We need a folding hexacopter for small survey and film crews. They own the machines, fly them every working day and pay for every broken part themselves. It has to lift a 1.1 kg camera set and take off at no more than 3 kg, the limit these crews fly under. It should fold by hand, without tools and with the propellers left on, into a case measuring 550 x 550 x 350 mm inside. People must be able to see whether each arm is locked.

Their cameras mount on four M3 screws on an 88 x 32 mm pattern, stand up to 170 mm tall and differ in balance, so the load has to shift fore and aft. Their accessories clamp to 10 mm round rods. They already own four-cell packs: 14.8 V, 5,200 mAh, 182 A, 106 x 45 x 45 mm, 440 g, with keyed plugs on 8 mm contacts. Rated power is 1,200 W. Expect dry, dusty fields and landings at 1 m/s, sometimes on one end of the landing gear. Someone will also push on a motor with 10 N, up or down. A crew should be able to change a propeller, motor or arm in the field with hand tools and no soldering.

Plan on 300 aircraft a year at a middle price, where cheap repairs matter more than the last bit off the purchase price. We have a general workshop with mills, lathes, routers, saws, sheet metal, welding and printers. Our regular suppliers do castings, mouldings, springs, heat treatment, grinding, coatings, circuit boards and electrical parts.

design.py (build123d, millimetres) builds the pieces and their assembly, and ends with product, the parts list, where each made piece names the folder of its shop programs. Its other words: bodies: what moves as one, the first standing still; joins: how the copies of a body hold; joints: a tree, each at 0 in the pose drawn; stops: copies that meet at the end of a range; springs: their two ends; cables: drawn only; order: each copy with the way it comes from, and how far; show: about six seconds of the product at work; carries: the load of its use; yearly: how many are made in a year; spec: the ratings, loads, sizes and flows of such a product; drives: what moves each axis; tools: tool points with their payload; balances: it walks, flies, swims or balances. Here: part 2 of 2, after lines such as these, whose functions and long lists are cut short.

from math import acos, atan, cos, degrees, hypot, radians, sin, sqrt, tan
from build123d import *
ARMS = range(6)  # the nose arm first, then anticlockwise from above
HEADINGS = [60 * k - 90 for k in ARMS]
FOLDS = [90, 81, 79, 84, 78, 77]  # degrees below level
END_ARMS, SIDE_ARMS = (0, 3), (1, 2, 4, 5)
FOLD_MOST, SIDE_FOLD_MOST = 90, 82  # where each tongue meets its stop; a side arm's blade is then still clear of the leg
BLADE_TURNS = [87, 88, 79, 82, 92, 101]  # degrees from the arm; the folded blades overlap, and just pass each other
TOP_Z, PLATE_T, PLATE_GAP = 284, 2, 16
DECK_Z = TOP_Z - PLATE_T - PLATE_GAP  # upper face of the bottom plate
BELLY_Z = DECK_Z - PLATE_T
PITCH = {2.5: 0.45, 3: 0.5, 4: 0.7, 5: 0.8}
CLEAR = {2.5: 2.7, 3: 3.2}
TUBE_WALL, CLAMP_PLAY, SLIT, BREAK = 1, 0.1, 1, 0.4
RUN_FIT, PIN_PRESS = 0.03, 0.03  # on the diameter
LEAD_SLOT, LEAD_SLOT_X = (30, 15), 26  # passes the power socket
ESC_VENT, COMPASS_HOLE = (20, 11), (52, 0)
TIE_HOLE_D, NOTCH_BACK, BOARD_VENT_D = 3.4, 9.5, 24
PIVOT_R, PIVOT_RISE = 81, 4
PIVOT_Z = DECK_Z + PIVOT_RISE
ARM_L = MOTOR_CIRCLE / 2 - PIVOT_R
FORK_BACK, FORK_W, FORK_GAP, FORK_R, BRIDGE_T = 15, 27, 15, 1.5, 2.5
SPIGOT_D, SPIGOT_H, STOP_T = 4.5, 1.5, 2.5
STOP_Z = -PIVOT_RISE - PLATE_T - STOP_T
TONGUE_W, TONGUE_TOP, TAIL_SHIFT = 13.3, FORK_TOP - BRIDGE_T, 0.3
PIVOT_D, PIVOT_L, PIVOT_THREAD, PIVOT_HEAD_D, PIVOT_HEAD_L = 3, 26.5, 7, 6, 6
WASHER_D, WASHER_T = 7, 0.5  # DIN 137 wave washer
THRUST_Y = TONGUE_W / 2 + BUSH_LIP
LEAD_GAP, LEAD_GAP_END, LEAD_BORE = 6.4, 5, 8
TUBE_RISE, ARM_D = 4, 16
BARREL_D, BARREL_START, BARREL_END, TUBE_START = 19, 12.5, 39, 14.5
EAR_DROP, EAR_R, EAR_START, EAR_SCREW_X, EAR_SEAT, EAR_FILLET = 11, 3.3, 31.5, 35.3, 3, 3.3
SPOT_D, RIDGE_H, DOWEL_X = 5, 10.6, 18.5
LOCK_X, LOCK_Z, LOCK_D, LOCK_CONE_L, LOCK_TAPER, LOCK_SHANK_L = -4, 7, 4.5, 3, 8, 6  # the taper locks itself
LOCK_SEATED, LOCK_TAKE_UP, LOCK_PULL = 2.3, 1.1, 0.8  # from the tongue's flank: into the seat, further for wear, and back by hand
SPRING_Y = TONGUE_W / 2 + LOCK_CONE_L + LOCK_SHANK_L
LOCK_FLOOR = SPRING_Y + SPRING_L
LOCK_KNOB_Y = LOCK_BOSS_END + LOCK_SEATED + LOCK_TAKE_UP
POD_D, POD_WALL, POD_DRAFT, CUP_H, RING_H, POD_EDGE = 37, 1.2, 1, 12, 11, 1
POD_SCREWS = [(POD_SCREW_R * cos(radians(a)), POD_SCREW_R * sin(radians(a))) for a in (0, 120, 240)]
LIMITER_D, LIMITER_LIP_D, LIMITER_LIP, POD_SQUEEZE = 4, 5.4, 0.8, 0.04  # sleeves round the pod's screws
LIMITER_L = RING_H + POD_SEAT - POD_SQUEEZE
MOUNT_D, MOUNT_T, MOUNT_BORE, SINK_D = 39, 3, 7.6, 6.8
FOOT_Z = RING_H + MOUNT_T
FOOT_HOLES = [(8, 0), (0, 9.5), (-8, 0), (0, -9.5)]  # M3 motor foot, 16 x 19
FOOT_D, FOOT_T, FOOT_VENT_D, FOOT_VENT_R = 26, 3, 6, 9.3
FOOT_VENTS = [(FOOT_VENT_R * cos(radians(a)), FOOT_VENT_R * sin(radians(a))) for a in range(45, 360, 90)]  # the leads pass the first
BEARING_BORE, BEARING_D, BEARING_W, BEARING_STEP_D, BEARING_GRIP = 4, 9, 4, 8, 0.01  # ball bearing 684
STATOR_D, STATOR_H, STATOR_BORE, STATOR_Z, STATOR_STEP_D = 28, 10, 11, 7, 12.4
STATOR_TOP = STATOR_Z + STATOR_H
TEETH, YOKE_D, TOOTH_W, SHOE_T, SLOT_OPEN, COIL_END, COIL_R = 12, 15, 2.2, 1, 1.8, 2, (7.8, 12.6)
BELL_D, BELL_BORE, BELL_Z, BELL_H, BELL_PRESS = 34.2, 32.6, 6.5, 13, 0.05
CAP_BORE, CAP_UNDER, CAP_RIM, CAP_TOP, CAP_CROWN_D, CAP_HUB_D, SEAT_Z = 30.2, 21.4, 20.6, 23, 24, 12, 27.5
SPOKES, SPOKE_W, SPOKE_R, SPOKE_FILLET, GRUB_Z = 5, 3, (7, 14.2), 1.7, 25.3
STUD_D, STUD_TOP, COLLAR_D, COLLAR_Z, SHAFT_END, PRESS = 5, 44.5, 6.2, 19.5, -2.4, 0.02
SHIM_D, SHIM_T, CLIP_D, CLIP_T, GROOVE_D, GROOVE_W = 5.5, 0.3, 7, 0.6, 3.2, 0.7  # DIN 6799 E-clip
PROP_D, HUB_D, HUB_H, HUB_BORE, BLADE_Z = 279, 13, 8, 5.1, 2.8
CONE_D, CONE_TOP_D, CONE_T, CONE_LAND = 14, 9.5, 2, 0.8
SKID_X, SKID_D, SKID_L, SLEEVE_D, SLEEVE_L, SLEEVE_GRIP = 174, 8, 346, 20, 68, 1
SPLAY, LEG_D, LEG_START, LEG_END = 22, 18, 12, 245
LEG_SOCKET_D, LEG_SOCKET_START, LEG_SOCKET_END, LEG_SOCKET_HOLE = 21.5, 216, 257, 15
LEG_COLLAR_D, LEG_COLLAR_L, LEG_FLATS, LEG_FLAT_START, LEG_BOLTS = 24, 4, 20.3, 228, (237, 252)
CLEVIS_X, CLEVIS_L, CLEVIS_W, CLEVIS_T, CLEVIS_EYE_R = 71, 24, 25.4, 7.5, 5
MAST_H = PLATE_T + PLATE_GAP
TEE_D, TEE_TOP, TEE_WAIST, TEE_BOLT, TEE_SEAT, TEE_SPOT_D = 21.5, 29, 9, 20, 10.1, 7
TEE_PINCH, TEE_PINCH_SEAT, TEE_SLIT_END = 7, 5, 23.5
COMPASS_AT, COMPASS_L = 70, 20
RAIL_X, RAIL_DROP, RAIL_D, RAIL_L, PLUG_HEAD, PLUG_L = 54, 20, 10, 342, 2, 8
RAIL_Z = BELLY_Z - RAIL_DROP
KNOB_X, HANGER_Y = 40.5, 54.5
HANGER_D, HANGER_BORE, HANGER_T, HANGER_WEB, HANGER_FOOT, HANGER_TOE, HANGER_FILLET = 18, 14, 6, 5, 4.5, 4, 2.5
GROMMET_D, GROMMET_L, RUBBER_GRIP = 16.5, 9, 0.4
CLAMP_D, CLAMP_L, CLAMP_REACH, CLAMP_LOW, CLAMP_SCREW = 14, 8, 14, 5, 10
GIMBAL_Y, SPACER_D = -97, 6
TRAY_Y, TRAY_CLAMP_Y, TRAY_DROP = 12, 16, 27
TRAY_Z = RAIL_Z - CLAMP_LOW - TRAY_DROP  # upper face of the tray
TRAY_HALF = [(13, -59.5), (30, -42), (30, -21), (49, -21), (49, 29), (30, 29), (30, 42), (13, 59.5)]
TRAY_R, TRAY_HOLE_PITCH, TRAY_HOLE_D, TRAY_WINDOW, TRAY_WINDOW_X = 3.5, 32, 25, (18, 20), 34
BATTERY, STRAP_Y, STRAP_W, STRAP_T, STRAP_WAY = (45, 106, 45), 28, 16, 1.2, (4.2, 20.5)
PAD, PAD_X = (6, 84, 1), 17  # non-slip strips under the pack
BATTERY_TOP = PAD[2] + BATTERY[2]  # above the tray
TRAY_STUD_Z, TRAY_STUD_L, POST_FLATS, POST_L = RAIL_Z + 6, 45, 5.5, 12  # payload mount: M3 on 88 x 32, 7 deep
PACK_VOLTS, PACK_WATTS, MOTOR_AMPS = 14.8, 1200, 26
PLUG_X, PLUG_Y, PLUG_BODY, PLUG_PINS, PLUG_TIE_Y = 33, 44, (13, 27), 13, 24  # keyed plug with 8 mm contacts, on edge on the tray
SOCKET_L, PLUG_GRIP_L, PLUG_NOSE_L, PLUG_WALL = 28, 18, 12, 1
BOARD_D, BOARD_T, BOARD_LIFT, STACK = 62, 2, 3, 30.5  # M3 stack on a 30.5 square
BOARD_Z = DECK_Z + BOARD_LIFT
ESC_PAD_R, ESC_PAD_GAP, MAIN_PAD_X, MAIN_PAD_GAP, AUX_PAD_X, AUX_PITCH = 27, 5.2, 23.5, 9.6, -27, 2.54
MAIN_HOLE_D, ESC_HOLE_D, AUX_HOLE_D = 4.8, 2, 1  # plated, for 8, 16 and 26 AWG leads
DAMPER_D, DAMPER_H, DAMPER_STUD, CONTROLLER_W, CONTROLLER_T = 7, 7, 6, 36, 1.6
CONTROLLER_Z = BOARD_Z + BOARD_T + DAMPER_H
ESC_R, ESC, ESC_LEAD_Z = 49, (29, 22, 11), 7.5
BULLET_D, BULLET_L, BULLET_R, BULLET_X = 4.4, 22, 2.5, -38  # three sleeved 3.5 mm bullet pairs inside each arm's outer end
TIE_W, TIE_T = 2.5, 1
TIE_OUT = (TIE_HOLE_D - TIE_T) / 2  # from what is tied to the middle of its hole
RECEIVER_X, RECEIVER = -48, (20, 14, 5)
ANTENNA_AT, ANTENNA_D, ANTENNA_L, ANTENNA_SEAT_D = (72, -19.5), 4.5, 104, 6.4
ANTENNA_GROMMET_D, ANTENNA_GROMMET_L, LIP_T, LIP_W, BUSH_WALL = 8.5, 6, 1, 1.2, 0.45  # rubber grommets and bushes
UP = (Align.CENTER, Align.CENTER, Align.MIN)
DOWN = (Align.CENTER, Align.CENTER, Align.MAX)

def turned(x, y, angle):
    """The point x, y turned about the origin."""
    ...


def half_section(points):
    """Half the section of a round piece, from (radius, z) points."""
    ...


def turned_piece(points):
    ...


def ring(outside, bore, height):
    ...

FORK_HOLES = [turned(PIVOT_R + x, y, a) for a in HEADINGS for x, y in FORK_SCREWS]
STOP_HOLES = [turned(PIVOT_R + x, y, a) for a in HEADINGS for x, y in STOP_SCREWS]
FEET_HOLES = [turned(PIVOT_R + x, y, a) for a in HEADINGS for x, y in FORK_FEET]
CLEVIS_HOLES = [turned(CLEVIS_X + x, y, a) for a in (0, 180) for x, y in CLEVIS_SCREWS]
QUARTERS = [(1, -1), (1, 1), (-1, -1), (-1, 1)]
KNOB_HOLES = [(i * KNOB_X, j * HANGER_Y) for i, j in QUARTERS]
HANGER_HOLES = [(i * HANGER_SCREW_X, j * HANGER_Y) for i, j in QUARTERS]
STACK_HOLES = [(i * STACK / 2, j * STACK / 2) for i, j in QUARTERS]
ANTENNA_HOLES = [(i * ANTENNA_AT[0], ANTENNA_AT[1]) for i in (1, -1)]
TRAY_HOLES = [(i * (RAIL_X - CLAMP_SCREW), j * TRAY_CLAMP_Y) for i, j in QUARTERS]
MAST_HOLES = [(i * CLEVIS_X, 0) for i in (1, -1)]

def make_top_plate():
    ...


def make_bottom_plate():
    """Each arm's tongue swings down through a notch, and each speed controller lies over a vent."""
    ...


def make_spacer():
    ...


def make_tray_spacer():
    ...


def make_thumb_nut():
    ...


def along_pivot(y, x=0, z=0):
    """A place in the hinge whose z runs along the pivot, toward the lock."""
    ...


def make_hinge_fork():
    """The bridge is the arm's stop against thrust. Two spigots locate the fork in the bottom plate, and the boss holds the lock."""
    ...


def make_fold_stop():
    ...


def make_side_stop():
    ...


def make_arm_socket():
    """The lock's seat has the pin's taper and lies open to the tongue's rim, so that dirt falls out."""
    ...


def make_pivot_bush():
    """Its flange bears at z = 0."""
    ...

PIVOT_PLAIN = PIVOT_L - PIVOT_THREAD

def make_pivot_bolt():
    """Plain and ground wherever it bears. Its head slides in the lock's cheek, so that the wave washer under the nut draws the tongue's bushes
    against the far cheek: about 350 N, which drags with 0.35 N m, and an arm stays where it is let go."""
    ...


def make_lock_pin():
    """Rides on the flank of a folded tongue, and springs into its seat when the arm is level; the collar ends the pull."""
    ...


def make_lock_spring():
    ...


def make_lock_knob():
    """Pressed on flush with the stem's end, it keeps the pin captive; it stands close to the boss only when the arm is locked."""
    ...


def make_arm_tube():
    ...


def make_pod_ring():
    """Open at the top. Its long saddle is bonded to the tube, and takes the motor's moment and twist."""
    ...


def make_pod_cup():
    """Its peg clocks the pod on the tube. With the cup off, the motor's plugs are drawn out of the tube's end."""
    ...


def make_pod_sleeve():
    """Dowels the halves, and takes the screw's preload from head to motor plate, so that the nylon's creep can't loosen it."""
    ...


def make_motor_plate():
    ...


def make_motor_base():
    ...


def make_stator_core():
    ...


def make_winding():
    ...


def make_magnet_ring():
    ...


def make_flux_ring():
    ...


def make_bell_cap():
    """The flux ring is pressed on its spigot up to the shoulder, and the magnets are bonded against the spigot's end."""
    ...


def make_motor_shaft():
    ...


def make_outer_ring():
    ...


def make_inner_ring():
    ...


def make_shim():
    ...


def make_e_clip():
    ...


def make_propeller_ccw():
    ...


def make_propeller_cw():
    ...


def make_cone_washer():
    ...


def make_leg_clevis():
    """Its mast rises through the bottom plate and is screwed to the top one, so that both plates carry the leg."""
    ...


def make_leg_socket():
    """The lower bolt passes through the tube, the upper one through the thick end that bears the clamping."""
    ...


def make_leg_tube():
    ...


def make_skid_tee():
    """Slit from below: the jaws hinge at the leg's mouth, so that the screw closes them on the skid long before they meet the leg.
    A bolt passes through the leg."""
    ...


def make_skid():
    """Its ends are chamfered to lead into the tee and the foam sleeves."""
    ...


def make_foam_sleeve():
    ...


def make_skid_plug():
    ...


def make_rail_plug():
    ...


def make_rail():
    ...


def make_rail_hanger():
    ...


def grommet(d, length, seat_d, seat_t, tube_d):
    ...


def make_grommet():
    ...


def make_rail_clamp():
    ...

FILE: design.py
def make_battery_tray():
    """Closed slots hold two straps across the pack and one round its ends."""
    with BuildPart() as tray:
        with BuildSketch() as plan:
            Polygon(*TRAY_HALF, *[(-x, y) for x, y in TRAY_HALF[::-1]], align=None)
            fillet(plan.vertices(), TRAY_R)
            with GridLocations(BATTERY[0] + STRAP_WAY[0], 2 * STRAP_Y, 2, 2):
                SlotOverall(*STRAP_WAY[::-1], rotation=90, mode=Mode.SUBTRACT)
            with GridLocations(0, BATTERY[1] + STRAP_WAY[0], 1, 2):
                SlotOverall(*STRAP_WAY[::-1], mode=Mode.SUBTRACT)
            with GridLocations(0, TRAY_HOLE_PITCH, 1, 3):
                Circle(TRAY_HOLE_D / 2, mode=Mode.SUBTRACT)
            with GridLocations(2 * TRAY_WINDOW_X, 0, 2, 1):
                RectangleRounded(*TRAY_WINDOW, TRAY_R, mode=Mode.SUBTRACT)
        extrude(amount=PLATE_T)
        with Locations(*TRAY_HOLES):
            Hole(CLEAR[3] / 2)
        with Locations((PLUG_X + PLUG_BODY[0] / 2 + TIE_OUT, PLUG_TIE_Y)):
            Hole(TIE_HOLE_D / 2)
    return tray.part


def make_battery_pad():
    with BuildPart() as pad:
        Box(*PAD, align=UP)
    return pad.part


def make_tray_stud():
    return turned_piece([*shank(3, TRAY_STUD_L), (3 / 2, 0), (0, 0)])


def make_payload_post():
    """Screwed up its stud, it clamps tray, spacer and rail clamp; its lower half is left free for the payload's screw."""
    return nut(3, POST_FLATS, POST_L)


def band(width, height, thickness, length):
    """A closed strap round a section of that width and height, its inside standing on z = 0."""
    with BuildPart() as strap:
        with BuildSketch(Plane.XZ):
            with Locations((0, height / 2)):
                RectangleRounded(width + 2 * thickness, height + 2 * thickness, thickness)
                Rectangle(width, height, mode=Mode.SUBTRACT)
        extrude(amount=length / 2, both=True)
    return strap.part


def make_battery_strap():
    return band(BATTERY[0], BATTERY_TOP + PLATE_T + 2 * STRAP_T, STRAP_T, STRAP_W)


def make_end_strap():
    return band(BATTERY[1], BATTERY_TOP + PLATE_T, STRAP_T, STRAP_W)


# ---- Electrics
def make_battery():
    with BuildPart() as pack:
        Box(*BATTERY, align=UP)
        fillet(pack.edges(), 2)
    return pack.part


def make_power_socket():
    """Its mouth is at z = 0."""
    with BuildPart() as socket:
        with BuildSketch():
            RectangleRounded(*PLUG_BODY, 4)
        extrude(amount=-SOCKET_L)
        with BuildSketch():
            RectangleRounded(*[size - 2 * PLUG_WALL for size in PLUG_BODY], 3)
        extrude(amount=-PLUG_NOSE_L, mode=Mode.SUBTRACT)
    return socket.part


def make_battery_plug():
    with BuildPart() as plug:
        with BuildSketch():
            RectangleRounded(*[size - 2 * PLUG_WALL + PIN_PRESS for size in PLUG_BODY], 3)
        extrude(amount=-PLUG_NOSE_L)
        with BuildSketch():
            RectangleRounded(*PLUG_BODY, 4)
        extrude(amount=PLUG_GRIP_L)
    return plug.part


def make_motor_plug():
    """Three bullet pairs, each in shrink sleeve, taped side by side; changing two over reverses the motor."""
    with BuildPart() as plug:
        with PolarLocations(BULLET_R, 3, 180):
            Cylinder(BULLET_D / 2, BULLET_L, align=UP)
        Cylinder(BULLET_R, BULLET_L, align=UP)
    return plug.part


def make_compass():
    """Potted, and far from the pack's leads and the motors."""
    with BuildPart() as compass:
        Cylinder((LEG_D - CLAMP_PLAY) / 2 - TUBE_WALL, COMPASS_L, align=UP)
        chamfer(compass.edges().filter_by(GeomType.CIRCLE), BREAK)
    return compass.part


MAIN_PADS = [(MAIN_PAD_X, side * MAIN_PAD_GAP / 2) for side in (1, -1)]  # plus first
ESC_PADS = [[turned(ESC_PAD_R, side * ESC_PAD_GAP / 2, a) for side in (-1, 1)] for a in HEADINGS]  # plus first
AUX_PADS = [(AUX_PAD_X, i * AUX_PITCH) for i in (1, 0, -1)]  # 5 V, ground, pack voltage


def make_distribution_board():
    with BuildPart() as board:
        Cylinder(BOARD_D / 2, BOARD_T, align=UP)
        for places, d in ((STACK_HOLES, CLEAR[3]), (MAIN_PADS, MAIN_HOLE_D), (sum(ESC_PADS, []), ESC_HOLE_D), (AUX_PADS, AUX_HOLE_D)):
            with Locations(*places):
                Hole(d / 2)
    return board.part


def make_board_spacer():
    return ring(SPACER_D, CLEAR[3], BOARD_LIFT)


def make_damper():
    """Rubber, with an M3 bush below and an M3 stud above."""
    with BuildPart() as damper:
        Cylinder(DAMPER_D / 2, DAMPER_H, align=UP)
        Cylinder(3 / 2, DAMPER_H + DAMPER_STUD, align=UP)
        Cylinder(3 / 2, 4.5, align=UP, mode=Mode.SUBTRACT)
    return damper.part


def make_flight_controller():
    with BuildPart() as controller:
        with BuildSketch():
            RectangleRounded(CONTROLLER_W + 1, CONTROLLER_W + 1, 3)
        extrude(amount=CONTROLLER_T)
        with Locations(*STACK_HOLES):
            Hole(CLEAR[3] / 2)
        with Locations((0, 0, CONTROLLER_T)):
            Box(10, 10, 1.4, rotation=(0, 0, 45), align=UP)  # processor
            with GridLocations(14, 14, 2, 2):
                Box(3, 3, 1, align=UP)  # gyros, accelerometers and barometer
            with PolarLocations(CONTROLLER_W / 2 - 2, 4):
                Box(4, 18, 3, align=UP)  # keyed sockets
    return controller.part


def make_speed_controller():
    """Board, transistors and heat spreader in shrink sleeve; capacitors inboard, and the three phase leads soldered on outboard."""
    with BuildPart() as esc:
        with BuildSketch(Plane.YZ):
            RectangleRounded(*ESC[1:], 2.5, align=(Align.CENTER, Align.MIN))
        extrude(amount=ESC[0] / 2, both=True)
        with BuildSketch(Plane.YZ.offset(-ESC[0] / 2)):
            with Locations((0, ESC[2] - 3.5)), GridLocations(ESC[1] - 7, 0, 2, 1):
                Circle(2.5)
        extrude(amount=-3)
    return esc.part


def tie_round(width, height):
    """Round a part of that section and the plate under it."""
    with BuildPart() as tie:
        add(band(width, height + PLATE_T, TIE_T, TIE_W))
        with Locations((width / 4, 0, height + PLATE_T + TIE_T)):
            Box(4.5, 4.5, 2.5, align=UP)
    return tie.part


def make_cable_tie():
    return tie_round(*ESC[1:])


def make_socket_tie():
    return tie_round(*PLUG_BODY)


def make_receiver():
    with BuildPart() as receiver:
        Box(*RECEIVER, align=UP)
        fillet(receiver.edges().filter_by(Axis.X), 1)
    return receiver.part


def make_antenna_tube():
    r, top = ANTENNA_D / 2, (ANTENNA_GROMMET_L - PLATE_T) / 2
    with BuildPart() as antenna:
        revolve(half_section([
            (0, -ANTENNA_L), (r, -ANTENNA_L), (3, 1 - ANTENNA_L), (3, 9 - ANTENNA_L), (r, 10 - ANTENNA_L),
            (r, top), (1.2, top), (1.2, 3 - ANTENNA_L), (0, 3 - ANTENNA_L)]), Axis.Z)
    return antenna.part


def make_antenna_grommet():
    return grommet(ANTENNA_GROMMET_D, ANTENNA_GROMMET_L, ANTENNA_SEAT_D, PLATE_T, ANTENNA_D)


def make_supply_grommet():
    """Lines the slot in the bottom plate, whose edge would cut the pack's leads; it is split, and goes in round them."""
    with BuildPart() as part:
        for z, height, grow, mode in ((-LIP_T, LIP_T, LIP_W, Mode.ADD), (0, PLATE_T, 0, Mode.ADD), (PLATE_T, LIP_T, LIP_W, Mode.ADD), (-LIP_T, PLATE_T + 2 * LIP_T, -LIP_T, Mode.SUBTRACT)):
            with BuildSketch(Plane.XY.offset(z)):
                SlotOverall(*[size + 2 * grow for size in LEAD_SLOT], rotation=90)
            extrude(amount=height, mode=mode)
    return part.part


def lead_bush(hole_d, length):
    """Lines a hole that the motor leads pass; its lip bears at z = 0."""
    with BuildPart() as bush:
        Cylinder((hole_d + RUBBER_GRIP) / 2, length, align=UP)
        Cylinder(hole_d / 2 + LIP_W, LIP_T, align=DOWN)
        Hole(hole_d / 2 - BUSH_WALL)
    return bush.part


def make_hinge_bush():
    return lead_bush(LEAD_BORE, TUBE_START - LEAD_GAP_END)


def make_motor_bush():
    return lead_bush(FOOT_VENT_D, MOUNT_T + FOOT_T)


# ---- Standard screws and nuts
KEY = {2.5: 2, 3: 2.5}


def screw(section, key, top, depth):
    """A screw from its half section, with a hexagon socket."""
    with BuildPart() as part:
        revolve(section, Axis.Z)
        with BuildSketch(Plane.XY.offset(top)):
            RegularPolygon(key / 2, 6, major_radius=False)
        extrude(amount=-depth, mode=Mode.SUBTRACT)
    return part.part


def shank(d, length):
    return [(0, -length), (d / 2 - 0.3, -length), (d / 2, 0.3 - length)]


def cap_screw(d, length):  # ISO 4762
    r = {2.5: 4.5, 3: 5.5}[d] / 2
    return screw(half_section(shank(d, length) + [(d / 2, 0), (r, 0), (r, d - 0.25), (r - 0.25, d), (0, d)]), KEY[d], d, 0.55 * d)


def button_screw(d, length):  # ISO 7380
    r, high = {2.5: (2.35, 1.4), 3: (2.85, 1.65)}[d]
    with BuildSketch(Plane.XZ) as section:
        with BuildLine():
            dome = RadiusArc((r, 0.2), (0.42 * r, high), -1.1 * r)
            Polyline(dome @ 1, (0, high), *shank(d, length), (d / 2, 0), (r, 0), dome @ 0)
        make_face()
    return screw(section.sketch, KEY[d] - 0.5, high, 0.65 * high)


def make_motor_screw():  # ISO 10642
    return screw(half_section(shank(3, 6) + [(1.5, -1.86), (3.36, 0), (0, 0)]), 2, 0, 1.3)


def make_grub_screw():  # ISO 4026
    return screw(half_section(shank(2.5, 4) + [(1.25, 0), (0, 0)]), 1.3, 0, 1.2)


def nut(d, flats, height, collar=0):
    with BuildPart() as part:
        with BuildSketch():
            RegularPolygon(flats / 2, 6, major_radius=False)
        extrude(amount=height)
        if collar:  # ISO 10511
            with Locations((0, 0, height)):
                Cone(0.47 * flats, 0.4 * flats, collar, align=UP)
        Hole(d / 2)
    return part.part


# ---- Places
HINGES = [Rot(0, 0, a) * Pos(PIVOT_R, 0, PIVOT_Z) for a in HEADINGS]
ARM_PLACES = [hinge * Rot(0, fold, 0) for hinge, fold in zip(HINGES, FOLDS)]
PODS = [arm * Pos(ARM_L, 0, TUBE_RISE) for arm in ARM_PLACES]
MOTORS = [pod * Pos(0, 0, FOOT_Z) for pod in PODS]
ROTORS = [motor * Rot(0, 0, turn) for motor, turn in zip(MOTORS, BLADE_TURNS)]
ESCS = [Rot(0, 0, a) * Pos(ESC_R, 0, DECK_Z) for a in HEADINGS]
SIDES = [Rot(0, 0, 0), Rot(0, 0, 180)]
LEGS = [side * Pos(SKID_X, 0, SLEEVE_D / 2) * Rot(0, -SPLAY, 0) for side in SIDES]
RAILS = [side * Pos(RAIL_X, 0, RAIL_Z) for side in SIDES]
HANGERS = [Pos(i * RAIL_X, j * HANGER_Y, RAIL_Z) * SIDES[i < 0] for i, j in QUARTERS]
TRAY = Pos(0, TRAY_Y, TRAY_Z)
TRAY_CLAMPS = [Pos(i * RAIL_X, TRAY_Y + j * TRAY_CLAMP_Y, RAIL_Z) * SIDES[i < 0] for i, j in QUARTERS]
GIMBAL_CLAMPS = [Pos(i * RAIL_X, GIMBAL_Y, RAIL_Z) * SIDES[i < 0] * Rot(0, -90, 0) for i in (1, -1)]
FLIP, TO_Y, FROM_Y, TO_X = Rot(180, 0, 0), Rot(-90, 0, 0), Rot(90, 0, 0), Rot(0, 90, 0)
POWER_PLUG = TRAY * Pos(PLUG_X, PLUG_Y, PLUG_BODY[1] / 2) * TO_Y
BEARINGS_Z = (0, STATOR_TOP - BEARING_W)


def each(piece, places, *spots):
    """A copy of the piece at each spot of each place."""
    return [place * spot * piece for place in places for spot in spots or [Pos()]]


def at(points, z):
    return [Pos(x, y, z) for x, y in points]


if __name__ == "__main__":
    assembly = Compound(children=[
        Pos(0, 0, BELLY_Z) * make_bottom_plate(),  # Bottom plate-1
        Pos(0, 0, TOP_Z - PLATE_T) * make_top_plate(),  # Top plate-1
        *each(make_spacer(), at(KNOB_HOLES, DECK_Z)),  # Spacer
        *each(make_thumb_nut(), at(KNOB_HOLES, TOP_Z)),  # Thumb nut
        *each(button_screw(2.5, 6), at(FORK_HOLES, TOP_Z)),  # Top screw
        *each(button_screw(2.5, 6), at(FEET_HOLES, BELLY_Z), FLIP),  # Bottom screw
        *each(make_fold_stop(), [HINGES[k] for k in END_ARMS], Pos(0, 0, STOP_Z)),  # Fold stop
        *each(make_side_stop(), [HINGES[k] for k in SIDE_ARMS], Pos(0, 0, STOP_Z)),  # Side stop
        *each(button_screw(2.5, 8), at(STOP_HOLES, BELLY_Z - STOP_T), FLIP),  # Stop screw
        *each(make_hinge_fork(), HINGES),  # Hinge fork
        *each(make_pivot_bolt(), HINGES, along_pivot(THRUST_Y)),  # Pivot bolt
        *each(ring(WASHER_D, CLEAR[3], WASHER_T), HINGES, Pos(0, -FORK_W / 2) * FROM_Y),  # Pivot washer
        *each(nut(3, 5.5, 2.4, 1.6), HINGES, Pos(0, -FORK_W / 2 - WASHER_T) * FROM_Y),  # Pivot nut
        *each(make_lock_pin(), HINGES, along_pivot(TONGUE_W / 2, LOCK_X, LOCK_Z)),  # Lock pin
        *each(make_lock_spring(), HINGES, along_pivot(SPRING_Y, LOCK_X, LOCK_Z)),  # Lock spring
        *each(make_lock_knob(), HINGES, along_pivot(LOCK_KNOB_Y, LOCK_X, LOCK_Z)),  # Lock knob
        *each(make_pivot_bush(), ARM_PLACES, Pos(0, TONGUE_W / 2) * TO_Y, Pos(0, -TONGUE_W / 2) * FROM_Y),  # Pivot bush
        *each(make_arm_socket(), ARM_PLACES),  # Arm socket
        *each(cap_screw(2.5, 8), ARM_PLACES, Pos(EAR_SCREW_X, EAR_SEAT, TUBE_RISE - EAR_DROP) * TO_Y),  # Pinch screw
        *each(button_screw(2.5, 4), ARM_PLACES, Pos(DOWEL_X, 0, TUBE_RISE + RIDGE_H)),  # Locating screw
        *each(make_hinge_bush(), ARM_PLACES, Pos(TUBE_START, 0, TUBE_RISE) * TO_X * FLIP),  # Hinge bush
        *each(make_arm_tube(), ARM_PLACES, Pos(TUBE_START, 0, TUBE_RISE) * TO_X),  # Arm tube
        *each(make_motor_plug(), PODS, Pos(BULLET_X, 0) * TO_X),  # Motor plug
        *each(make_pod_cup(), PODS, FLIP),  # Pod cup
        *each(make_pod_ring(), PODS),  # Pod ring
        *each(make_pod_sleeve(), PODS, *at(POD_SCREWS, RING_H - LIMITER_L)),  # Pod sleeve
        *each(cap_screw(2.5, 20), PODS, *[spot * FLIP for spot in at(POD_SCREWS, RING_H - LIMITER_L - LIMITER_LIP)]),  # Pod screw
        *each(make_motor_plate(), PODS, Pos(0, 0, RING_H)),  # Motor plate
        *each(make_motor_screw(), PODS, *[spot * FLIP for spot in at(FOOT_HOLES, RING_H)]),  # Motor screw
        *each(make_motor_bush(), PODS, Pos(*FOOT_VENTS[0], RING_H)),  # Motor bush
        *each(make_motor_base(), MOTORS),  # Motor base
        *each(make_stator_core(), MOTORS, Pos(0, 0, STATOR_Z)),  # Stator core
        *each(make_winding(), MOTORS, Pos(0, 0, STATOR_Z)),  # Stator winding
        *each(make_outer_ring(), MOTORS, *[Pos(0, 0, z) for z in BEARINGS_Z]),  # Bearing outer ring
        *each(make_inner_ring(), ROTORS, *[Pos(0, 0, z) for z in BEARINGS_Z]),  # Bearing inner ring
        *each(make_motor_shaft(), ROTORS),  # Motor shaft
        *each(make_bell_cap(), ROTORS),  # Bell cap
        *each(make_grub_screw(), ROTORS, Pos((STUD_D + PRESS) / 2 + 4, 0, GRUB_Z) * TO_X),  # Grub screw
        *each(make_flux_ring(), ROTORS, Pos(0, 0, BELL_Z)),  # Flux ring
        *each(make_magnet_ring(), ROTORS, Pos(0, 0, STATOR_Z)),  # Magnet ring
        *each(make_shim(), ROTORS, Pos(0, 0, -SHIM_T)),  # Shim
        *each(make_e_clip(), ROTORS, Pos(0, 0, -SHIM_T - GROOVE_W)),  # Shaft clip
        *each(make_propeller_cw(), ROTORS[0::2], Pos(0, 0, SEAT_Z + BLADE_Z)),  # Propeller CW
        *each(make_propeller_ccw(), ROTORS[1::2], Pos(0, 0, SEAT_Z + BLADE_Z)),  # Propeller CCW
        *each(make_cone_washer(), ROTORS, Pos(0, 0, SEAT_Z + HUB_H)),  # Cone washer
        *each(nut(5, 8, 4.7, 1.5), ROTORS, Pos(0, 0, SEAT_Z + HUB_H + CONE_T)),  # Propeller nut
        *each(make_leg_clevis(), SIDES, Pos(CLEVIS_X, 0, BELLY_Z)),  # Leg clevis
        *each(button_screw(2.5, 6), at(CLEVIS_HOLES, DECK_Z)),  # Clevis screw
        *each(button_screw(3, 8), at(MAST_HOLES, TOP_Z)),  # Mast screw
        *each(make_leg_socket(), LEGS, Pos(0, 0, LEG_SOCKET_START)),  # Leg socket
        *each(cap_screw(3, 30), LEGS, *[Pos(0, -CLEVIS_W / 2, s) * FROM_Y for s in LEG_BOLTS]),  # Leg bolt
        *each(nut(3, 5.5, 2.4, 1.6), LEGS, *[Pos(0, CLEVIS_W / 2, s) * TO_Y for s in LEG_BOLTS]),  # Leg nut
        *each(make_leg_tube(), LEGS, Pos(0, 0, LEG_START)),  # Leg tube
        LEGS[0] * Pos(0, 0, COMPASS_AT) * make_compass(),  # Compass-1
        *each(make_skid_tee(), LEGS),  # Skid tee
        *each(cap_screw(3, 25), LEGS, Pos(TEE_SEAT, 0, TEE_BOLT) * TO_X),  # Tee bolt
        *each(nut(3, 5.5, 2.4, 1.6), LEGS, Pos(-TEE_SEAT, 0, TEE_BOLT) * TO_X * FLIP),  # Tee nut
        *each(cap_screw(2.5, 12), LEGS, Pos(TEE_PINCH_SEAT, 0, TEE_PINCH) * TO_X),  # Tee screw
        *each(make_skid(), LEGS, Pos(0, -SKID_L / 2) * TO_Y),  # Skid
        *each(make_foam_sleeve(), LEGS, *[end * Pos(0, 0, SKID_L / 2 + PLUG_HEAD / 2 - SLEEVE_L) for end in (FROM_Y, TO_Y)]),  # Foam sleeve
        *each(make_skid_plug(), LEGS, *[end * Pos(0, 0, SKID_L / 2) for end in (FROM_Y, TO_Y)]),  # Skid plug
        *each(make_rail(), RAILS, Pos(0, -RAIL_L / 2) * TO_Y),  # Rail
        *each(make_rail_plug(), RAILS, *[end * Pos(0, 0, RAIL_L / 2) for end in (FROM_Y, TO_Y)]),  # Rail plug
        *each(make_rail_hanger(), HANGERS),  # Rail hanger
        *each(make_grommet(), HANGERS, TO_Y),  # Grommet
        *each(button_screw(2.5, 6), at(HANGER_HOLES, DECK_Z)),  # Hanger screw
        *each(button_screw(3, 30), at(KNOB_HOLES, BELLY_Z - HANGER_FOOT), FLIP),  # Hanger stud
        *each(make_rail_clamp(), TRAY_CLAMPS + GIMBAL_CLAMPS),  # Rail clamp
        *each(cap_screw(3, 12), GIMBAL_CLAMPS, Pos(-CLAMP_SCREW, 0, -CLAMP_LOW) * FLIP),  # Clamp screw
        TRAY * Pos(0, 0, -PLATE_T) * make_battery_tray(),  # Battery tray-1
        *each(make_tray_spacer(), [TRAY], *at(TRAY_HOLES, 0)),  # Tray spacer
        *each(make_tray_stud(), [Pos(0, TRAY_Y)], *at(TRAY_HOLES, TRAY_STUD_Z)),  # Tray stud
        *each(make_payload_post(), [TRAY], *at(TRAY_HOLES, -PLATE_T - POST_L)),  # Payload post
        *each(make_battery_pad(), [TRAY], *at([(-PAD_X, 0), (PAD_X, 0)], 0)),  # Battery pad
        TRAY * Pos(0, 0, PAD[2]) * make_battery(),  # Battery-1
        TRAY * Pos(0, 0, -PLATE_T) * Rot(0, 0, 90) * make_end_strap(),  # End strap-1
        *each(make_battery_strap(), [TRAY], *at([(0, -STRAP_Y), (0, STRAP_Y)], -PLATE_T - STRAP_T)),  # Battery strap

        POWER_PLUG * make_power_socket(),  # Power socket-1
        TRAY * Pos(PLUG_X, PLUG_TIE_Y, -PLATE_T) * make_socket_tie(),  # Socket tie-1
        POWER_PLUG * make_battery_plug(),  # Battery plug-1
        Pos(LEAD_SLOT_X, 0, BELLY_Z) * make_supply_grommet(),  # Supply grommet-1
        *each(make_board_spacer(), at(STACK_HOLES, DECK_Z)),  # Board spacer
        Pos(0, 0, BOARD_Z) * make_distribution_board(),  # Distribution board-1
        *each(button_screw(3, 10), at(STACK_HOLES, BELLY_Z), FLIP),  # Board screw
        *each(make_damper(), at(STACK_HOLES, BOARD_Z + BOARD_T)),  # Damper
        Pos(0, 0, CONTROLLER_Z) * make_flight_controller(),  # Flight controller-1
        *each(nut(3, 5.5, 2.4, 1.6), at(STACK_HOLES, CONTROLLER_Z + CONTROLLER_T)),  # Controller nut
        *each(make_speed_controller(), ESCS),  # Speed controller
        *each(make_cable_tie(), ESCS, Pos(0, 0, -PLATE_T) * Rot(0, 0, 90)),  # Cable tie
        Pos(RECEIVER_X, 0, DECK_Z) * make_receiver(),  # Receiver-1
        *each(make_antenna_grommet(), at(ANTENNA_HOLES, DECK_Z - PLATE_T / 2)),  # Antenna grommet
        Pos(*COMPASS_HOLE, DECK_Z - PLATE_T / 2) * make_antenna_grommet(),  # Compass grommet-1
        *each(make_antenna_tube(), at(ANTENNA_HOLES, DECK_Z)),  # Antenna tube
    ])


def copies(name, k, count=1):
    """The names of the copies that belong to arm, leg or rail k."""
    return [f"{name}-{k * count + i + 1}" for i in range(count)]


def every(name, count):
    return copies(name, 0, count)


def spot(place, *point):
    return [round(v, 3) for v in (place * Pos(*point)).position]


def way(place, *direction):
    return [round(v, 5) for v in (place * Pos(*direction)).position - place.position]


def made(name, material, finish, **more):
    return {name: {"folder": name.lower().replace(" ", "_"), "material": material, "finish": finish, **more}}


def thread(male, d, start, end):
    return {"male": male, "d": d, "pitch": PITCH[d], "from": start, "to": end}


def fastener(size, *names):
    """Screws, studs and posts go in with medium thread locker; all nuts but the thumb nuts have a nylon insert."""
    return {name: {"bought": size, "finish": "blackened steel"} for name in names}


def rubber(name, size):
    return {name: {"bought": f"rubber {size}", "material": "rubber", "finish": "black rubber"}}


def propeller(k):
    return f"Propeller {'CCW' if k % 2 else 'CW'}-{k // 2 + 1}"


def stop(k):
    return f"Fold stop-{END_ARMS.index(k) + 1}" if k in END_ARMS else f"Side stop-{SIDE_ARMS.index(k) + 1}"


CARBON = "phenolic laminate"
ALUMINIUM, NYLON, STAINLESS, ALLOY_STEEL = "aluminium 6061-T6", "PA6-GF30", "stainless steel 303", "alloy steel 42CrMo4"
SKID_ALLOY = "aluminium 7075-T6"  # springs back from a landing on one skid end
BLACK, ANODISED = "#141414 plastic", "black anodised"
PIECES = {
    **made("Bottom plate", CARBON, BLACK), **made("Top plate", CARBON, BLACK), **made("Battery tray", CARBON, BLACK),
    **made("Arm tube", CARBON, BLACK), **made("Leg tube", CARBON, BLACK), **made("Skid", SKID_ALLOY, ANODISED), **made("Rail", CARBON, BLACK),
    **made("Spacer", ALUMINIUM, ANODISED), **made("Tray spacer", ALUMINIUM, ANODISED), **made("Thumb nut", ALUMINIUM, ANODISED),
    **made("Hinge fork", ALUMINIUM, ANODISED), **made("Fold stop", ALUMINIUM, ANODISED), **made("Side stop", ALUMINIUM, ANODISED),
    **made("Pivot bolt", ALLOY_STEEL, "blackened steel", threads=[thread(True, PIVOT_D, [0, 0, -PIVOT_L], [0, 0, -PIVOT_PLAIN])]),
    **made("Lock pin", STAINLESS, "steel"), **made("Lock spring", "stainless steel 304", "steel"), **made("Lock knob", ALUMINIUM, ANODISED),
    **made("Arm socket", ALUMINIUM, ANODISED), **made("Motor plate", ALUMINIUM, ANODISED),
    **made("Pod cup", NYLON, BLACK), **made("Pod ring", NYLON, BLACK), **made("Pod sleeve", ALUMINIUM, ANODISED),
    **made("Motor base", ALUMINIUM, ANODISED), **made("Bell cap", ALUMINIUM, "aluminium"), **made("Cone washer", ALUMINIUM, ANODISED),
    **made("Flux ring", "mild steel S235", "blackened steel"), **made("Motor shaft", ALLOY_STEEL, "blackened steel"),
    **made("Propeller CW", NYLON, "#8a8b96 plastic"), **made("Propeller CCW", NYLON, "#8a8b96 plastic"),
    **made("Leg clevis", ALUMINIUM, ANODISED), **made("Leg socket", ALUMINIUM, ANODISED), **made("Skid tee", ALUMINIUM, ANODISED),
    **made("Rail hanger", ALUMINIUM, ANODISED), **made("Rail clamp", ALUMINIUM, ANODISED),
    **made("Foam sleeve", "foam", "black rubber"), **made("Distribution board", "FR4", BLACK),
    **fastener("ISO7380 M2.5x6", "Top screw", "Bottom screw", "Clevis screw", "Hanger screw"),
    **fastener("ISO7380 M2.5x4", "Locating screw"), **fastener("ISO7380 M3x10", "Board screw"), **fastener("ISO7380 M3x30", "Hanger stud"),
    **fastener("ISO4762 M2.5x8", "Pinch screw"), **fastener("ISO4762 M2.5x20", "Pod screw"), **fastener("ISO4762 M3x12", "Clamp screw"),
    **fastener("ISO4762 M3x25", "Tee bolt"), **fastener("ISO4762 M3x30", "Leg bolt"), **fastener(f"ROD M3x{TRAY_STUD_L}", "Tray stud"),
    **fastener("ISO7380 M2.5x8", "Stop screw"), **fastener("ISO7380 M3x8", "Mast screw"),
    **fastener("ISO4762 M2.5x12", "Tee screw"), **fastener("ISO10642 M3x6", "Motor screw"), **fastener("ISO4026 M2.5x4", "Grub screw"),
    **fastener("ISO10511 M3", "Pivot nut", "Leg nut", "Tee nut", "Controller nut"),
    **fastener("DIN6799 3.2", "Shaft clip"), **fastener("DIN137 M3", "Pivot washer"),
    "Propeller nut": {"bought": "ISO7040 M5", "material": "aluminium 7075-T6", "finish": ANODISED},
    "Pivot bush": {"bought": "flanged polymer plain bearing 3 x 4.5 x 4, flange 7.5 x 0.75", "material": NYLON, "finish": BLACK},
    "Payload post": {"bought": f"hexagon stand-off M3 x {POST_L}, tapped through", "material": ALUMINIUM, "finish": ANODISED,
                     "threads": [thread(False, 3, [0, 0, 0], [0, 0, POST_L])]},
    "Bearing outer ring": {"bought": "BEARING 684"}, "Bearing inner ring": {"bought": "BEARING 684"},
    "Shim": {"bought": "shim washer 4 x 5.5 x 0.3", "material": "brass C260", "finish": "brass"},
    "Stator core": {"bought": "wound motor stator 2810, 12 slots, 750 rpm/V, 14.8 V 390 W", "finish": "steel", "grams": 20},
    "Stator winding": {"bought": "wound motor stator 2810, 12 slots, 750 rpm/V, 14.8 V 390 W", "finish": "copper", "grams": 12},
    "Magnet ring": {"bought": "neodymium rotor magnet ring, 14 poles, 32.6 x 28.8 x 10", "finish": "chrome", "grams": 12},
    **rubber("Skid plug", "end plug for 8 x 5 tube"), **rubber("Rail plug", "end plug for 10 x 8 tube"),
    **rubber("Grommet", "grommet 10 x 14 x 6"), **rubber("Antenna grommet", "grommet 4 x 6.4 x 2"), **rubber("Compass grommet", "grommet 4 x 6.4 x 2"),
    **rubber("Supply grommet", "oval grommet for a 30 x 15 slot"), **rubber("Battery pad", "non-slip strip 84 x 6 x 1, self-adhesive"),
    **rubber("Hinge bush", "cable bush 7 x 8 x 9.5 with lip"), **rubber("Motor bush", "cable bush 5 x 6 x 6 with lip"),
    "Battery": {"bought": "lithium polymer battery pack 4S 14.8 V 5200 mAh 35C, 182 A, with 8 AWG leads", "finish": BLACK, "grams": 440},
    "Battery strap": {"bought": "hook-and-loop strap 16 x 250", "material": "fabric", "finish": BLACK, "grams": 3},
    "End strap": {"bought": "hook-and-loop strap 16 x 380", "material": "fabric", "finish": BLACK, "grams": 4.5},
    "Power socket": {"bought": "keyed battery socket with 8 mm contacts, 180 A", "finish": BLACK, "grams": 18},
    "Battery plug": {"bought": "keyed battery plug with 8 mm contacts, 180 A", "finish": BLACK, "grams": 14},
    "Motor plug": {"bought": "set of three sleeved 3.5 mm bullet plugs and sockets, 40 A", "finish": BLACK, "grams": 2.5},
    "Compass": {"bought": "three-axis compass sensor module 5 V 0.05 W, potted, with four-core lead and keyed plug", "finish": BLACK, "grams": 3},
    "Board spacer": {"bought": "nylon spacer 6 x 3.2 x 3", "material": "PA6", "finish": BLACK},
    "Damper": {"bought": "vibration mount M3, 7 x 7, bush and stud", "finish": "black rubber", "grams": 0.8,
               "threads": [thread(False, 3, [0, 0, 0], [0, 0, 4.5]), thread(True, 3, [0, 0, DAMPER_H], [0, 0, DAMPER_H + DAMPER_STUD])]},
    "Flight controller": {"bought": "flight controller 5 V 1.5 W with gyros, barometer, compass port and 6 outputs, 30.5 mm holes", "finish": "#262626 plastic", "grams": 10},
    "Speed controller": {"bought": "brushless speed controller 30 A, 4 to 6 cells, with soldered leads", "finish": BLACK, "grams": 27},
    "Cable tie": {"bought": "cable tie 2.5 x 100", "material": "PA6", "finish": BLACK},
    "Socket tie": {"bought": "cable tie 2.5 x 150", "material": "PA6", "finish": BLACK},
    "Receiver": {"bought": "2.4 GHz radio receiver 5 V 0.5 W with two antennas and failsafe", "finish": BLACK, "grams": 5},
    "Antenna tube": {"bought": "antenna tube 4.5 x 106 with cap", "material": "PA6", "finish": BLACK},
}

STOWED = [90, 116, 64, 90, 114, 66]  # how each propeller stands to pass the skid, degrees from its arm
BODIES, JOINS, JOINTS, STOPS, SPRINGS, DRIVES = {"frame": []}, [], [], [], [], []
for k in ARMS:
    n, fold = k + 1, FOLDS[k]
    down = (FOLD_MOST if k in END_ARMS else SIDE_FOLD_MOST) - fold
    room = {f"lock {n}": -LOCK_PULL, f"spin {n}": STOWED[k] - BLADE_TURNS[k]} | {f"fold {j + 1}": -FOLDS[j] for j in ((k - 1) % 6, (k + 1) % 6)}
    BODIES[f"arm {n}"] = [
        *[f"{name}-{n}" for name in ("Arm socket", "Pinch screw", "Locating screw", "Hinge bush", "Arm tube", "Motor plug", "Pod cup", "Pod ring")],
        *[f"{name}-{n}" for name in ("Motor plate", "Motor bush", "Motor base", "Stator core", "Stator winding")],
        *copies("Pivot bush", k, 2), *copies("Pod sleeve", k, 3), *copies("Pod screw", k, 3), *copies("Motor screw", k, 4), *copies("Bearing outer ring", k, 2)]
    BODIES[f"rotor {n}"] = [
        *[f"{name}-{n}" for name in ("Motor shaft", "Bell cap", "Grub screw", "Flux ring", "Magnet ring", "Shim", "Shaft clip", "Cone washer", "Propeller nut")],
        propeller(k), *copies("Bearing inner ring", k, 2)]
    BODIES[f"lock {n}"] = [f"Lock pin-{n}", f"Lock knob-{n}"]
    JOINS += [[f"{a}-{n}", f"{b}-{n}", how] for a, b, how in (
        ("Arm tube", "Arm socket", "clamp"), ("Arm tube", "Pod cup", "clamp"), ("Arm tube", "Pod ring", "glue"), ("Stator core", "Motor base", "glue"),
        ("Bell cap", "Motor shaft", "press"), ("Flux ring", "Bell cap", "press"), ("Magnet ring", "Flux ring", "glue"),
        ("Hinge bush", "Arm socket", "press"), ("Motor bush", "Motor plate", "press"), ("Lock knob", "Lock pin", "press"))]
    JOINS += [[outer, f"Motor base-{n}", "press"] for outer in copies("Bearing outer ring", k, 2)]
    JOINS += [[bush, f"Arm socket-{n}", "press"] for bush in copies("Pivot bush", k, 2)]
    JOINS += [[f"Cable tie-{n}", held, "tie"] for held in (f"Speed controller-{n}", "Bottom plate-1")]  # closed by its ratchet
    JOINTS += [
        {"name": f"fold {n}", "type": "hinge", "on": "frame", "moves": f"arm {n}", "at": spot(HINGES[k], 0, 0, 0), "axis": way(HINGES[k], 0, 1, 0),
         "range": [-fold, down], "after": room, "holds_by": [f"Pivot bush-{2 * n}", f"Hinge fork-{n}"]},
        {"name": f"lock {n}", "type": "slide", "on": "frame", "moves": f"lock {n}", "at": spot(HINGES[k], LOCK_X, FORK_W / 2, LOCK_Z), "axis": way(HINGES[k], 0, -1, 0),
         "range": [-LOCK_PULL, LOCK_SEATED], "after": {f"fold {n}": -fold}},
        {"name": f"spin {n}", "type": "hinge", "on": f"arm {n}", "moves": f"rotor {n}", "at": spot(MOTORS[k], 0, 0, 0), "axis": way(MOTORS[k], 0, 0, 1), "after": {f"fold {n}": -fold}}]
    STOPS += [{"joint": f"fold {n}", "at": -fold, "between": [f"Arm socket-{n}", f"Hinge fork-{n}"]},
              {"joint": f"fold {n}", "at": down, "between": [f"Arm socket-{n}", stop(k)]},
              {"joint": f"lock {n}", "at": -LOCK_PULL, "between": [f"Lock pin-{n}", f"Hinge fork-{n}"]},
              {"joint": f"lock {n}", "at": LOCK_SEATED, "between": [f"Lock pin-{n}", f"Arm socket-{n}"]}]
    SPRINGS += [{"copy": f"Lock spring-{n}", "from": ["frame", spot(HINGES[k], LOCK_X, LOCK_FLOOR, LOCK_Z)], "to": [f"lock {n}", spot(HINGES[k], LOCK_X, SPRING_Y, LOCK_Z)]}]
    DRIVES += [{"joint": f"spin {n}", "by": [f"Stator core-{n}", f"Magnet ring-{n}"], "rated": 0.17, "peak": 0.33, "speed": 11100 * 6}]
for k in range(2):
    n = k + 1
    JOINS += [[f"Skid-{n}", f"Skid tee-{n}", "clamp"], [f"Antenna tube-{n}", f"Antenna grommet-{n}", "press"], [f"Antenna grommet-{n}", "Bottom plate-1", "snap"]]
    JOINS += [[f"Battery pad-{n}", "Battery tray-1", "glue"]]
    JOINS += [[end, f"Skid-{n}", "press"] for end in copies("Foam sleeve", k, 2) + copies("Skid plug", k, 2)]
    JOINS += [[part, f"Rail-{n}", "press"] for part in copies("Grommet", k, 2) + copies("Rail plug", k, 2)]
    JOINS += [[clamp, f"Rail-{n}", "clamp"] for clamp in copies("Rail clamp", k, 2) + [f"Rail clamp-{n + 4}"]]
JOINS += [[f"Grommet-{n}", f"Rail hanger-{n}", "snap"] for n in range(1, 5)]
JOINS += [[liner, "Bottom plate-1", "snap"] for liner in ("Supply grommet-1", "Compass grommet-1")]
JOINS += [[strap, held, "tie"] for strap in ("End strap-1", *every("Battery strap", 2)) for held in ("Battery-1", "Battery tray-1")]  # closed by hook and loop
JOINS += [["Socket tie-1", held, "tie"] for held in ("Power socket-1", "Battery tray-1")]
JOINS += [["Compass-1", "Leg tube-1", "glue"]]
JOINS += [["Receiver-1", "Bottom plate-1", "glue"]]  # double-sided foam tape
JOINS += [["Battery plug-1", "Power socket-1", "press"]]  # its sprung contacts hold it, and a hand pulls it out


def put(names, place, direction, travel):
    return {"put": [names] if isinstance(names, str) else names, "from": way(place, *direction), "travel": travel}


def first(name):
    return {"put": [name]}


WORLD, ABOVE, BELOW, LEFT, RIGHT, OUT, BACK = Pos(), (0, 0, 1), (0, 0, -1), (0, 1, 0), (0, -1, 0), (1, 0, 0), (-1, 0, 0)


def fork_steps(k):
    """The knob is pressed on while a punch backs the pin through the far cheek."""
    n, hinge = k + 1, HINGES[k]
    return [
        {"group": f"fork {n}", "steps": [
            first(f"Hinge fork-{n}"), put(f"Lock spring-{n}", hinge, RIGHT, 38), put(f"Lock pin-{n}", hinge, RIGHT, 48), put(f"Lock knob-{n}", hinge, LEFT, 8)]},
        put(f"@fork {n}", WORLD, ABOVE, 20), put(stop(k), WORLD, BELOW, 8)]


def arm_steps(k):
    """Rotor, motor and arm are built on the bench, then bolted into the fork.
    Each finished bell is balanced on its shaft, with putty under the cap, to grade G6.3; each propeller by scraping its heavy blade."""
    n, motor, rotor, arm, hinge = k + 1, MOTORS[k], ROTORS[k], ARM_PLACES[k], HINGES[k]
    lower, upper = zip(copies("Bearing outer ring", k, 2), copies("Bearing inner ring", k, 2))
    near, far = copies("Pivot bush", k, 2)
    return [
        {"group": f"bell {n}", "steps": [
            first(f"Bell cap-{n}"), put(f"Motor shaft-{n}", rotor, BELOW, 30), put(f"Grub screw-{n}", rotor, OUT, 15),
            put(f"Flux ring-{n}", rotor, BELOW, 25), put(f"Magnet ring-{n}", rotor, BELOW, 22)]},
        {"group": f"motor {n}", "steps": [
            first(f"Motor base-{n}"), put(list(lower), motor, BELOW, 6), put(list(upper), motor, ABOVE, 6),
            put([f"Stator core-{n}", f"Stator winding-{n}"], motor, ABOVE, 15), put(f"@bell {n}", motor, ABOVE, 25),
            put(f"Shim-{n}", rotor, BELOW, 4), put(f"Shaft clip-{n}", rotor, BACK, 22),
            put(f"Motor plate-{n}", motor, BELOW, 5), put(copies("Motor screw", k, 4), motor, BELOW, 10), put(f"Motor bush-{n}", motor, BELOW, 10)]},
        {"group": f"boom {n}", "steps": [
            first(f"Arm socket-{n}"), put(near, arm, LEFT, 8), put(far, arm, RIGHT, 8), put(f"Hinge bush-{n}", arm, OUT, 38), put(f"Arm tube-{n}", arm, OUT, 30),
            put(f"Locating screw-{n}", arm, ABOVE, 6), put(f"Pinch screw-{n}", arm, LEFT, 18), put(f"Motor plug-{n}", arm, OUT, 45),
            put(f"Pod cup-{n}", arm, BELOW, 12), put(f"Pod ring-{n}", arm, ABOVE, 12), put(copies("Pod sleeve", k, 3), arm, BELOW, 25),
            put(f"@motor {n}", arm, ABOVE, 8), put(copies("Pod screw", k, 3), arm, BELOW, 28)]},
        put(f"@boom {n}", hinge, OUT, 30),
        put(f"Pivot bolt-{n}", hinge, LEFT, 35), put(f"Pivot washer-{n}", hinge, RIGHT, 8), put(f"Pivot nut-{n}", hinge, RIGHT, 8)]


def leg_steps(k):
    n, leg = k + 1, LEGS[k]
    sleeves, plugs = copies("Foam sleeve", k, 2), copies("Skid plug", k, 2)
    compass = [put("Compass-1", leg, ABOVE, LEG_END - COMPASS_AT + 5)] if k == 0 else []
    return [
        {"group": f"leg {n}", "steps": [
            first(f"Skid tee-{n}"), put(f"Skid-{n}", leg, LEFT, 200), put(f"Leg tube-{n}", leg, ABOVE, 22), *compass,
            put(f"Tee screw-{n}", leg, OUT, 28), put(f"Tee bolt-{n}", leg, OUT, 28), put(f"Tee nut-{n}", leg, BACK, 7),
            put(sleeves[0], leg, RIGHT, 72), put(sleeves[1], leg, LEFT, 72), put(plugs[0], leg, RIGHT, 12), put(plugs[1], leg, LEFT, 12),
            put(f"Leg socket-{n}", leg, ABOVE, 46), put(f"Leg clevis-{n}", leg, ABOVE, 35),
            put(copies("Leg bolt", k, 2), leg, RIGHT, 42), put(copies("Leg nut", k, 2), leg, LEFT, 9)]},
        {"put": [f"@leg {n}"], "path": [[0, 0, -MAST_H - 2], way(SIDES[k], 60, 0, 0)]}, put(copies("Clevis screw", k, 4), WORLD, ABOVE, 8)]


def rail_steps(k):
    n, plugs = k + 1, copies("Rail plug", k, 2)
    near, far = 2 * k + 1, 2 * k + 2
    return [
        *[{"group": f"hanger {i}", "steps": [first(f"Rail hanger-{i}"), put(f"Grommet-{i}", WORLD, LEFT, 10), put(f"Hanger stud-{i}", WORLD, BELOW, 32)]} for i in (near, far)],
        {"group": f"rail {n}", "steps": [
            first(f"Rail-{n}"), put(f"Rail clamp-{near}", WORLD, RIGHT, 175), put(f"Rail clamp-{far}", WORLD, LEFT, 160),
            put(f"@hanger {near}", WORLD, RIGHT, 125), put(f"@hanger {far}", WORLD, LEFT, 125),
            put(f"Rail clamp-{n + 4}", WORLD, RIGHT, 82), put(f"Clamp screw-{n}", GIMBAL_CLAMPS[k], BELOW, 14),
            put(plugs[0], RAILS[k], RIGHT, 10), put(plugs[1], RAILS[k], LEFT, 10)]},
        put(f"@rail {n}", WORLD, BELOW, 30), put(copies("Hanger screw", k, 2), WORLD, ABOVE, 8)]


# Board, speed controllers and power socket are soldered into one harness beforehand, on a hot plate with both sides of the board in reach;
# the socket is then passed down through the bottom plate's slot.
ORDER = [
    first("Bottom plate-1"), put(["Supply grommet-1", "Compass grommet-1", *every("Antenna grommet", 2)], WORLD, ABOVE, 8),
    put(every("Board spacer", 4), WORLD, ABOVE, 5), put("Distribution board-1", WORLD, ABOVE, 5),
    put(every("Damper", 4), WORLD, ABOVE, 5), put(every("Board screw", 4), WORLD, BELOW, 12),
    put(every("Speed controller", 6), WORLD, ABOVE, 20), {"put": every("Cable tie", 6), "in_place": "tied"}, put("Receiver-1", WORLD, ABOVE, 20),
    put("Flight controller-1", WORLD, ABOVE, 8), put(every("Controller nut", 4), WORLD, ABOVE, 6),
    *[step for k in range(2) for step in leg_steps(k)],
    *[step for k in ARMS for step in fork_steps(k)],
    put(every("Stop screw", 12) + every("Bottom screw", 12), WORLD, BELOW, 12),
    *[step for k in ARMS for step in arm_steps(k)],
    *[step for k in range(2) for step in rail_steps(k)],
    {"group": "tray", "steps": [
        first("Battery tray-1"), put(every("Battery pad", 2), WORLD, ABOVE, 5), put("Power socket-1", WORLD, ABOVE, 12), {"put": ["Socket tie-1"], "in_place": "tied"},
        put("Battery-1", WORLD, ABOVE, 35), {"put": ["End strap-1"], "in_place": "tied"}, {"put": every("Battery strap", 2), "in_place": "tied"}]},
    put(every("Tray stud", 4), WORLD, BELOW, 14), put(every("Tray spacer", 4), WORLD, BELOW, 36), put("@tray", WORLD, BELOW, 270), put(every("Payload post", 4), WORLD, BELOW, 8),
    put(every("Antenna tube", 2), WORLD, BELOW, 10), put(every("Spacer", 4), WORLD, ABOVE, 25), put("Top plate-1", WORLD, ABOVE, 10),
    put(every("Top screw", 24) + every("Mast screw", 2), WORLD, ABOVE, 10), put(every("Thumb nut", 4), WORLD, ABOVE, 8),
    *[step for k in (0, 1, 2, 3, 5, 4) for step in (put(propeller(k), MOTORS[k], ABOVE, 22), put(f"Cone washer-{k + 1}", MOTORS[k], ABOVE, 12), put(f"Propeller nut-{k + 1}", MOTORS[k], ABOVE, 10))],
    put("Battery plug-1", WORLD, LEFT, 16)]


def cable(d, finish, *points):
    """Points are (body, place, point, direction)."""
    return {"d": d, "finish": finish, "through": [[body, spot(place, *point), way(place, *direction)] for body, place, point, direction in points]}


def framed(place, *points):
    return [("frame", place, point, direction) for point, direction in points]


RED, DARK, WHITE = "#b01c14 plastic", "black rubber", "#d8d8d8 plastic"
PAD_Z, SOCKET_Z = BOARD_Z + BOARD_T, CONTROLLER_Z + CONTROLLER_T + 1.5
PHASE_D, MAIN_D = 2.3, 6.3  # 18 and 8 AWG silicone leads
CABLES = []
for k in ARMS:
    arm, station = f"arm {k + 1}", Rot(0, 0, HEADINGS[k])
    # The three phases run as one sleeved bundle, 5 across, from the tied speed controller over the pivot bolt and through the tongue's slot.
    # Their slack snakes in the tube, and a folding arm takes up 7 mm of it, so that nothing pulls at the plugs.
    for a in (90, 210, 330):
        (y, z), bullet = turned(PHASE_D / sqrt(3), 0, a), turned(BULLET_R, 0, a)
        rise = (FOOT_VENTS[0][0] - z, FOOT_VENTS[0][1] + y)
        snake = [(2.5, 0), (TUBE_START + 10, 0), (70, 4), (110, -4), (150, 4)]
        CABLES.append(cable(
            PHASE_D, DARK, *framed(ESCS[k], ((ESC[0] / 2, y, ESC_LEAD_Z + z), OUT)), *framed(HINGES[k], ((-4.5, y, 6.4 + z), OUT)),
            *[(arm, ARM_PLACES[k], (x, y + aside, TUBE_RISE + z), OUT) for x, aside in snake], (arm, PODS[k], (BULLET_X, *bullet), OUT)))
        CABLES.append(cable(
            PHASE_D, DARK, (arm, PODS[k], (BULLET_X + BULLET_L, *bullet), OUT), (arm, PODS[k], (-2, y + 1.5, z - 1.5), (1, 0.4, 0)),
            (arm, PODS[k], (*rise, RING_H - 2), ABOVE), (arm, MOTORS[k], (*rise, STATOR_Z - COIL_END - 0.2), ABOVE)))
    for side, finish in ((-1, RED), (1, DARK)):  # only the stripped end turns down into its pad
        y = side * ESC_PAD_GAP / 2
        CABLES.append(cable(2.5, finish, *framed(station, ((ESC_PAD_R, y, PAD_Z + 1.25), OUT), ((ESC_R - ESC[0] / 2, y, PAD_Z + 1.25), OUT))))
    port = CONTROLLER_W / 2 / max(abs(v) for v in turned(1, 0, HEADINGS[k]))
    shift = 0 if HEADINGS[k] % 90 == 0 else 3 if HEADINGS[k] % 180 > 90 else -3
    CABLES.append(cable(1.2, WHITE, *framed(station, ((port + shift**2 / -5, shift, SOCKET_Z), OUT), ((ESC_R - ESC[0] / 2, 0, DECK_Z + ESC[2] - 1.5), (1, 0, -0.4)))))
for side, finish in ((1, RED), (-1, DARK)):
    y, z, pack_z = side * MAIN_PAD_GAP / 2, TRAY_Z + (PLUG_BODY[1] + side * PLUG_PINS) / 2, TRAY_Z + BATTERY_TOP - 8.5 + 3.5 * side
    CABLES.append(cable(MAIN_D, finish, *framed(
        WORLD, ((MAIN_PAD_X, y, BOARD_Z), BELOW), ((LEAD_SLOT_X + 0.5, y, BELLY_Z - 6), (0.35, 0, -1)), ((PLUG_X, TRAY_Y + PLUG_Y - SOCKET_L, z), LEFT))))
    CABLES.append(cable(MAIN_D, finish, *framed(
        WORLD, ((15, TRAY_Y + BATTERY[1] / 2, pack_z), LEFT), ((17, 90, pack_z + 2), LEFT), ((27, 109 + 3.5 * side, (pack_z + z) / 2 - 2), (0.5, 0, -1)),
        ((PLUG_X + 2, 92, z - 5), RIGHT), ((PLUG_X, TRAY_Y + PLUG_Y + PLUG_GRIP_L, z), RIGHT))))
CABLES.append(cable(  # compass: up the leg past its two bolts, over the rail and through its grommet
    2, DARK, *framed(LEGS[0], ((0, 0, COMPASS_AT + COMPASS_L), ABOVE), ((3.5, 0, LEG_BOLTS[0]), ABOVE), ((3.5, 0, LEG_BOLTS[1]), ABOVE)),
    *framed(WORLD, ((CLEVIS_X, 0, BELLY_Z - CLEVIS_T - 2.5), BACK), ((*COMPASS_HOLE, BELLY_Z - 2), ABOVE), ((*COMPASS_HOLE, DECK_Z + 4), ABOVE), ((CONTROLLER_W / 2, 0, SOCKET_Z), BACK))))
for i, finish in ((1, RED), (0, DARK), (-1, WHITE)):  # 5 V, ground and pack voltage to the flight controller
    CABLES.append(cable(1.2, finish, *framed(WORLD, ((AUX_PAD_X, i * AUX_PITCH, PAD_Z), ABOVE), ((-CONTROLLER_W / 2, i * AUX_PITCH, SOCKET_Z), OUT))))
for y, finish in ((-4.2, RED), (-5.4, DARK), (-6.6, WHITE)):  # 5 V, ground and serial signal between flight controller and receiver
    CABLES.append(cable(1.2, finish, *framed(WORLD, ((RECEIVER_X + RECEIVER[0] / 2, y + 1, DECK_Z + 4), (1, 0, 0.6)), ((-CONTROLLER_W / 2, y - 1, SOCKET_Z), OUT))))
LEFT_ANTENNA = [((RECEIVER_X - RECEIVER[0] / 2, -4, DECK_Z + 3.5), BACK)]
RIGHT_ANTENNA = [((RECEIVER_X - RECEIVER[0] / 2, 4, DECK_Z + 3.5), BACK), ((-63, 6, DECK_Z + 9), ABOVE), ((-52, 8, DECK_Z + 14), OUT),
                 ((-28, 18, DECK_Z + 14.5), (1, 1, 0)), ((0, 25, DECK_Z + 15), OUT), ((28, 18, DECK_Z + 14.5), (1, -1, 0)), ((55, -4, DECK_Z + 9), (1, -0.7, 0))]
for (x, y), start in zip(ANTENNA_HOLES, (RIGHT_ANTENNA, LEFT_ANTENNA)):
    CABLES.append(cable(1.1, DARK, *framed(WORLD, *start, ((0.93 * x, y + 5, DECK_Z + 7), (x, -60, 0)), ((x, y, DECK_Z + 2), BELOW), ((x, y, DECK_Z + 3 - ANTENNA_L), BELOW))))

product = {
    "name": "MH-650 folding hexacopter",
    "yearly": 300,
    "pieces": PIECES,
    "bodies": BODIES,
    "joins": JOINS,
    "joints": JOINTS,
    "stops": STOPS,
    "springs": SPRINGS,
    "drives": DRIVES,
    "tools": [{"on": "Payload post-1", "at": [0, TRAY_Y, TRAY_Z - PLATE_T - POST_L], "payload_kg": 1.1}],
    "carries": [{"on": every("Payload post", 4), "newtons": 11}],
    "balances": True,
    # Pack rail: battery, 14.8 V, 182 A, through the 180 A plug and 8 AWG leads to the distribution board. All of it bears the six motors' peak
    # together, 156 A, although the aircraft is rated at 1200 W, or 81 A.
    # Motors 1 to 6: 26 A peak each, from the board by 16 AWG leads to speed controllers 1 to 6 (30 A), then three phase leads and bullet plugs in the arm.
    # These feeds have no fuses, since an open one would stop a rotor in flight.
    # 5 V rail: the board's step-down converter behind its 2 A fuse F1, by the three-core lead to the flight controller, which feeds receiver and compass by their leads.
    # the board's divider gives the pack voltage. One signal lead runs to each speed controller.
    # The pack has no cut-off of its own, which would drop the aircraft: the flight controller lands it at low voltage. Its balance lead is left out
    # The rotors have no brakes or encoders. They are stopped by radio or by the failsafe; the battery plug isolates the pack.
    "cables": CABLES,
    "order": ORDER,
    "show": [
        {"move": {f"lock {k + 1}": -LOCK_PULL for k in ARMS}, "seconds": 0.3},
        {"move": {f"fold {k + 1}": -FOLDS[k] for k in ARMS}, "seconds": 2},
        {"move": {f"lock {k + 1}": LOCK_SEATED for k in ARMS}, "seconds": 0.4},
        {"move": {f"spin {k + 1}": 2160 if k % 2 else -2160 for k in ARMS}, "seconds": 3, "steady": True}],
    "spec": {"grams": 800 + 6 * (68 + 27 + 13) + 440 + 45, "volts": PACK_VOLTS, "watts": PACK_WATTS},
}
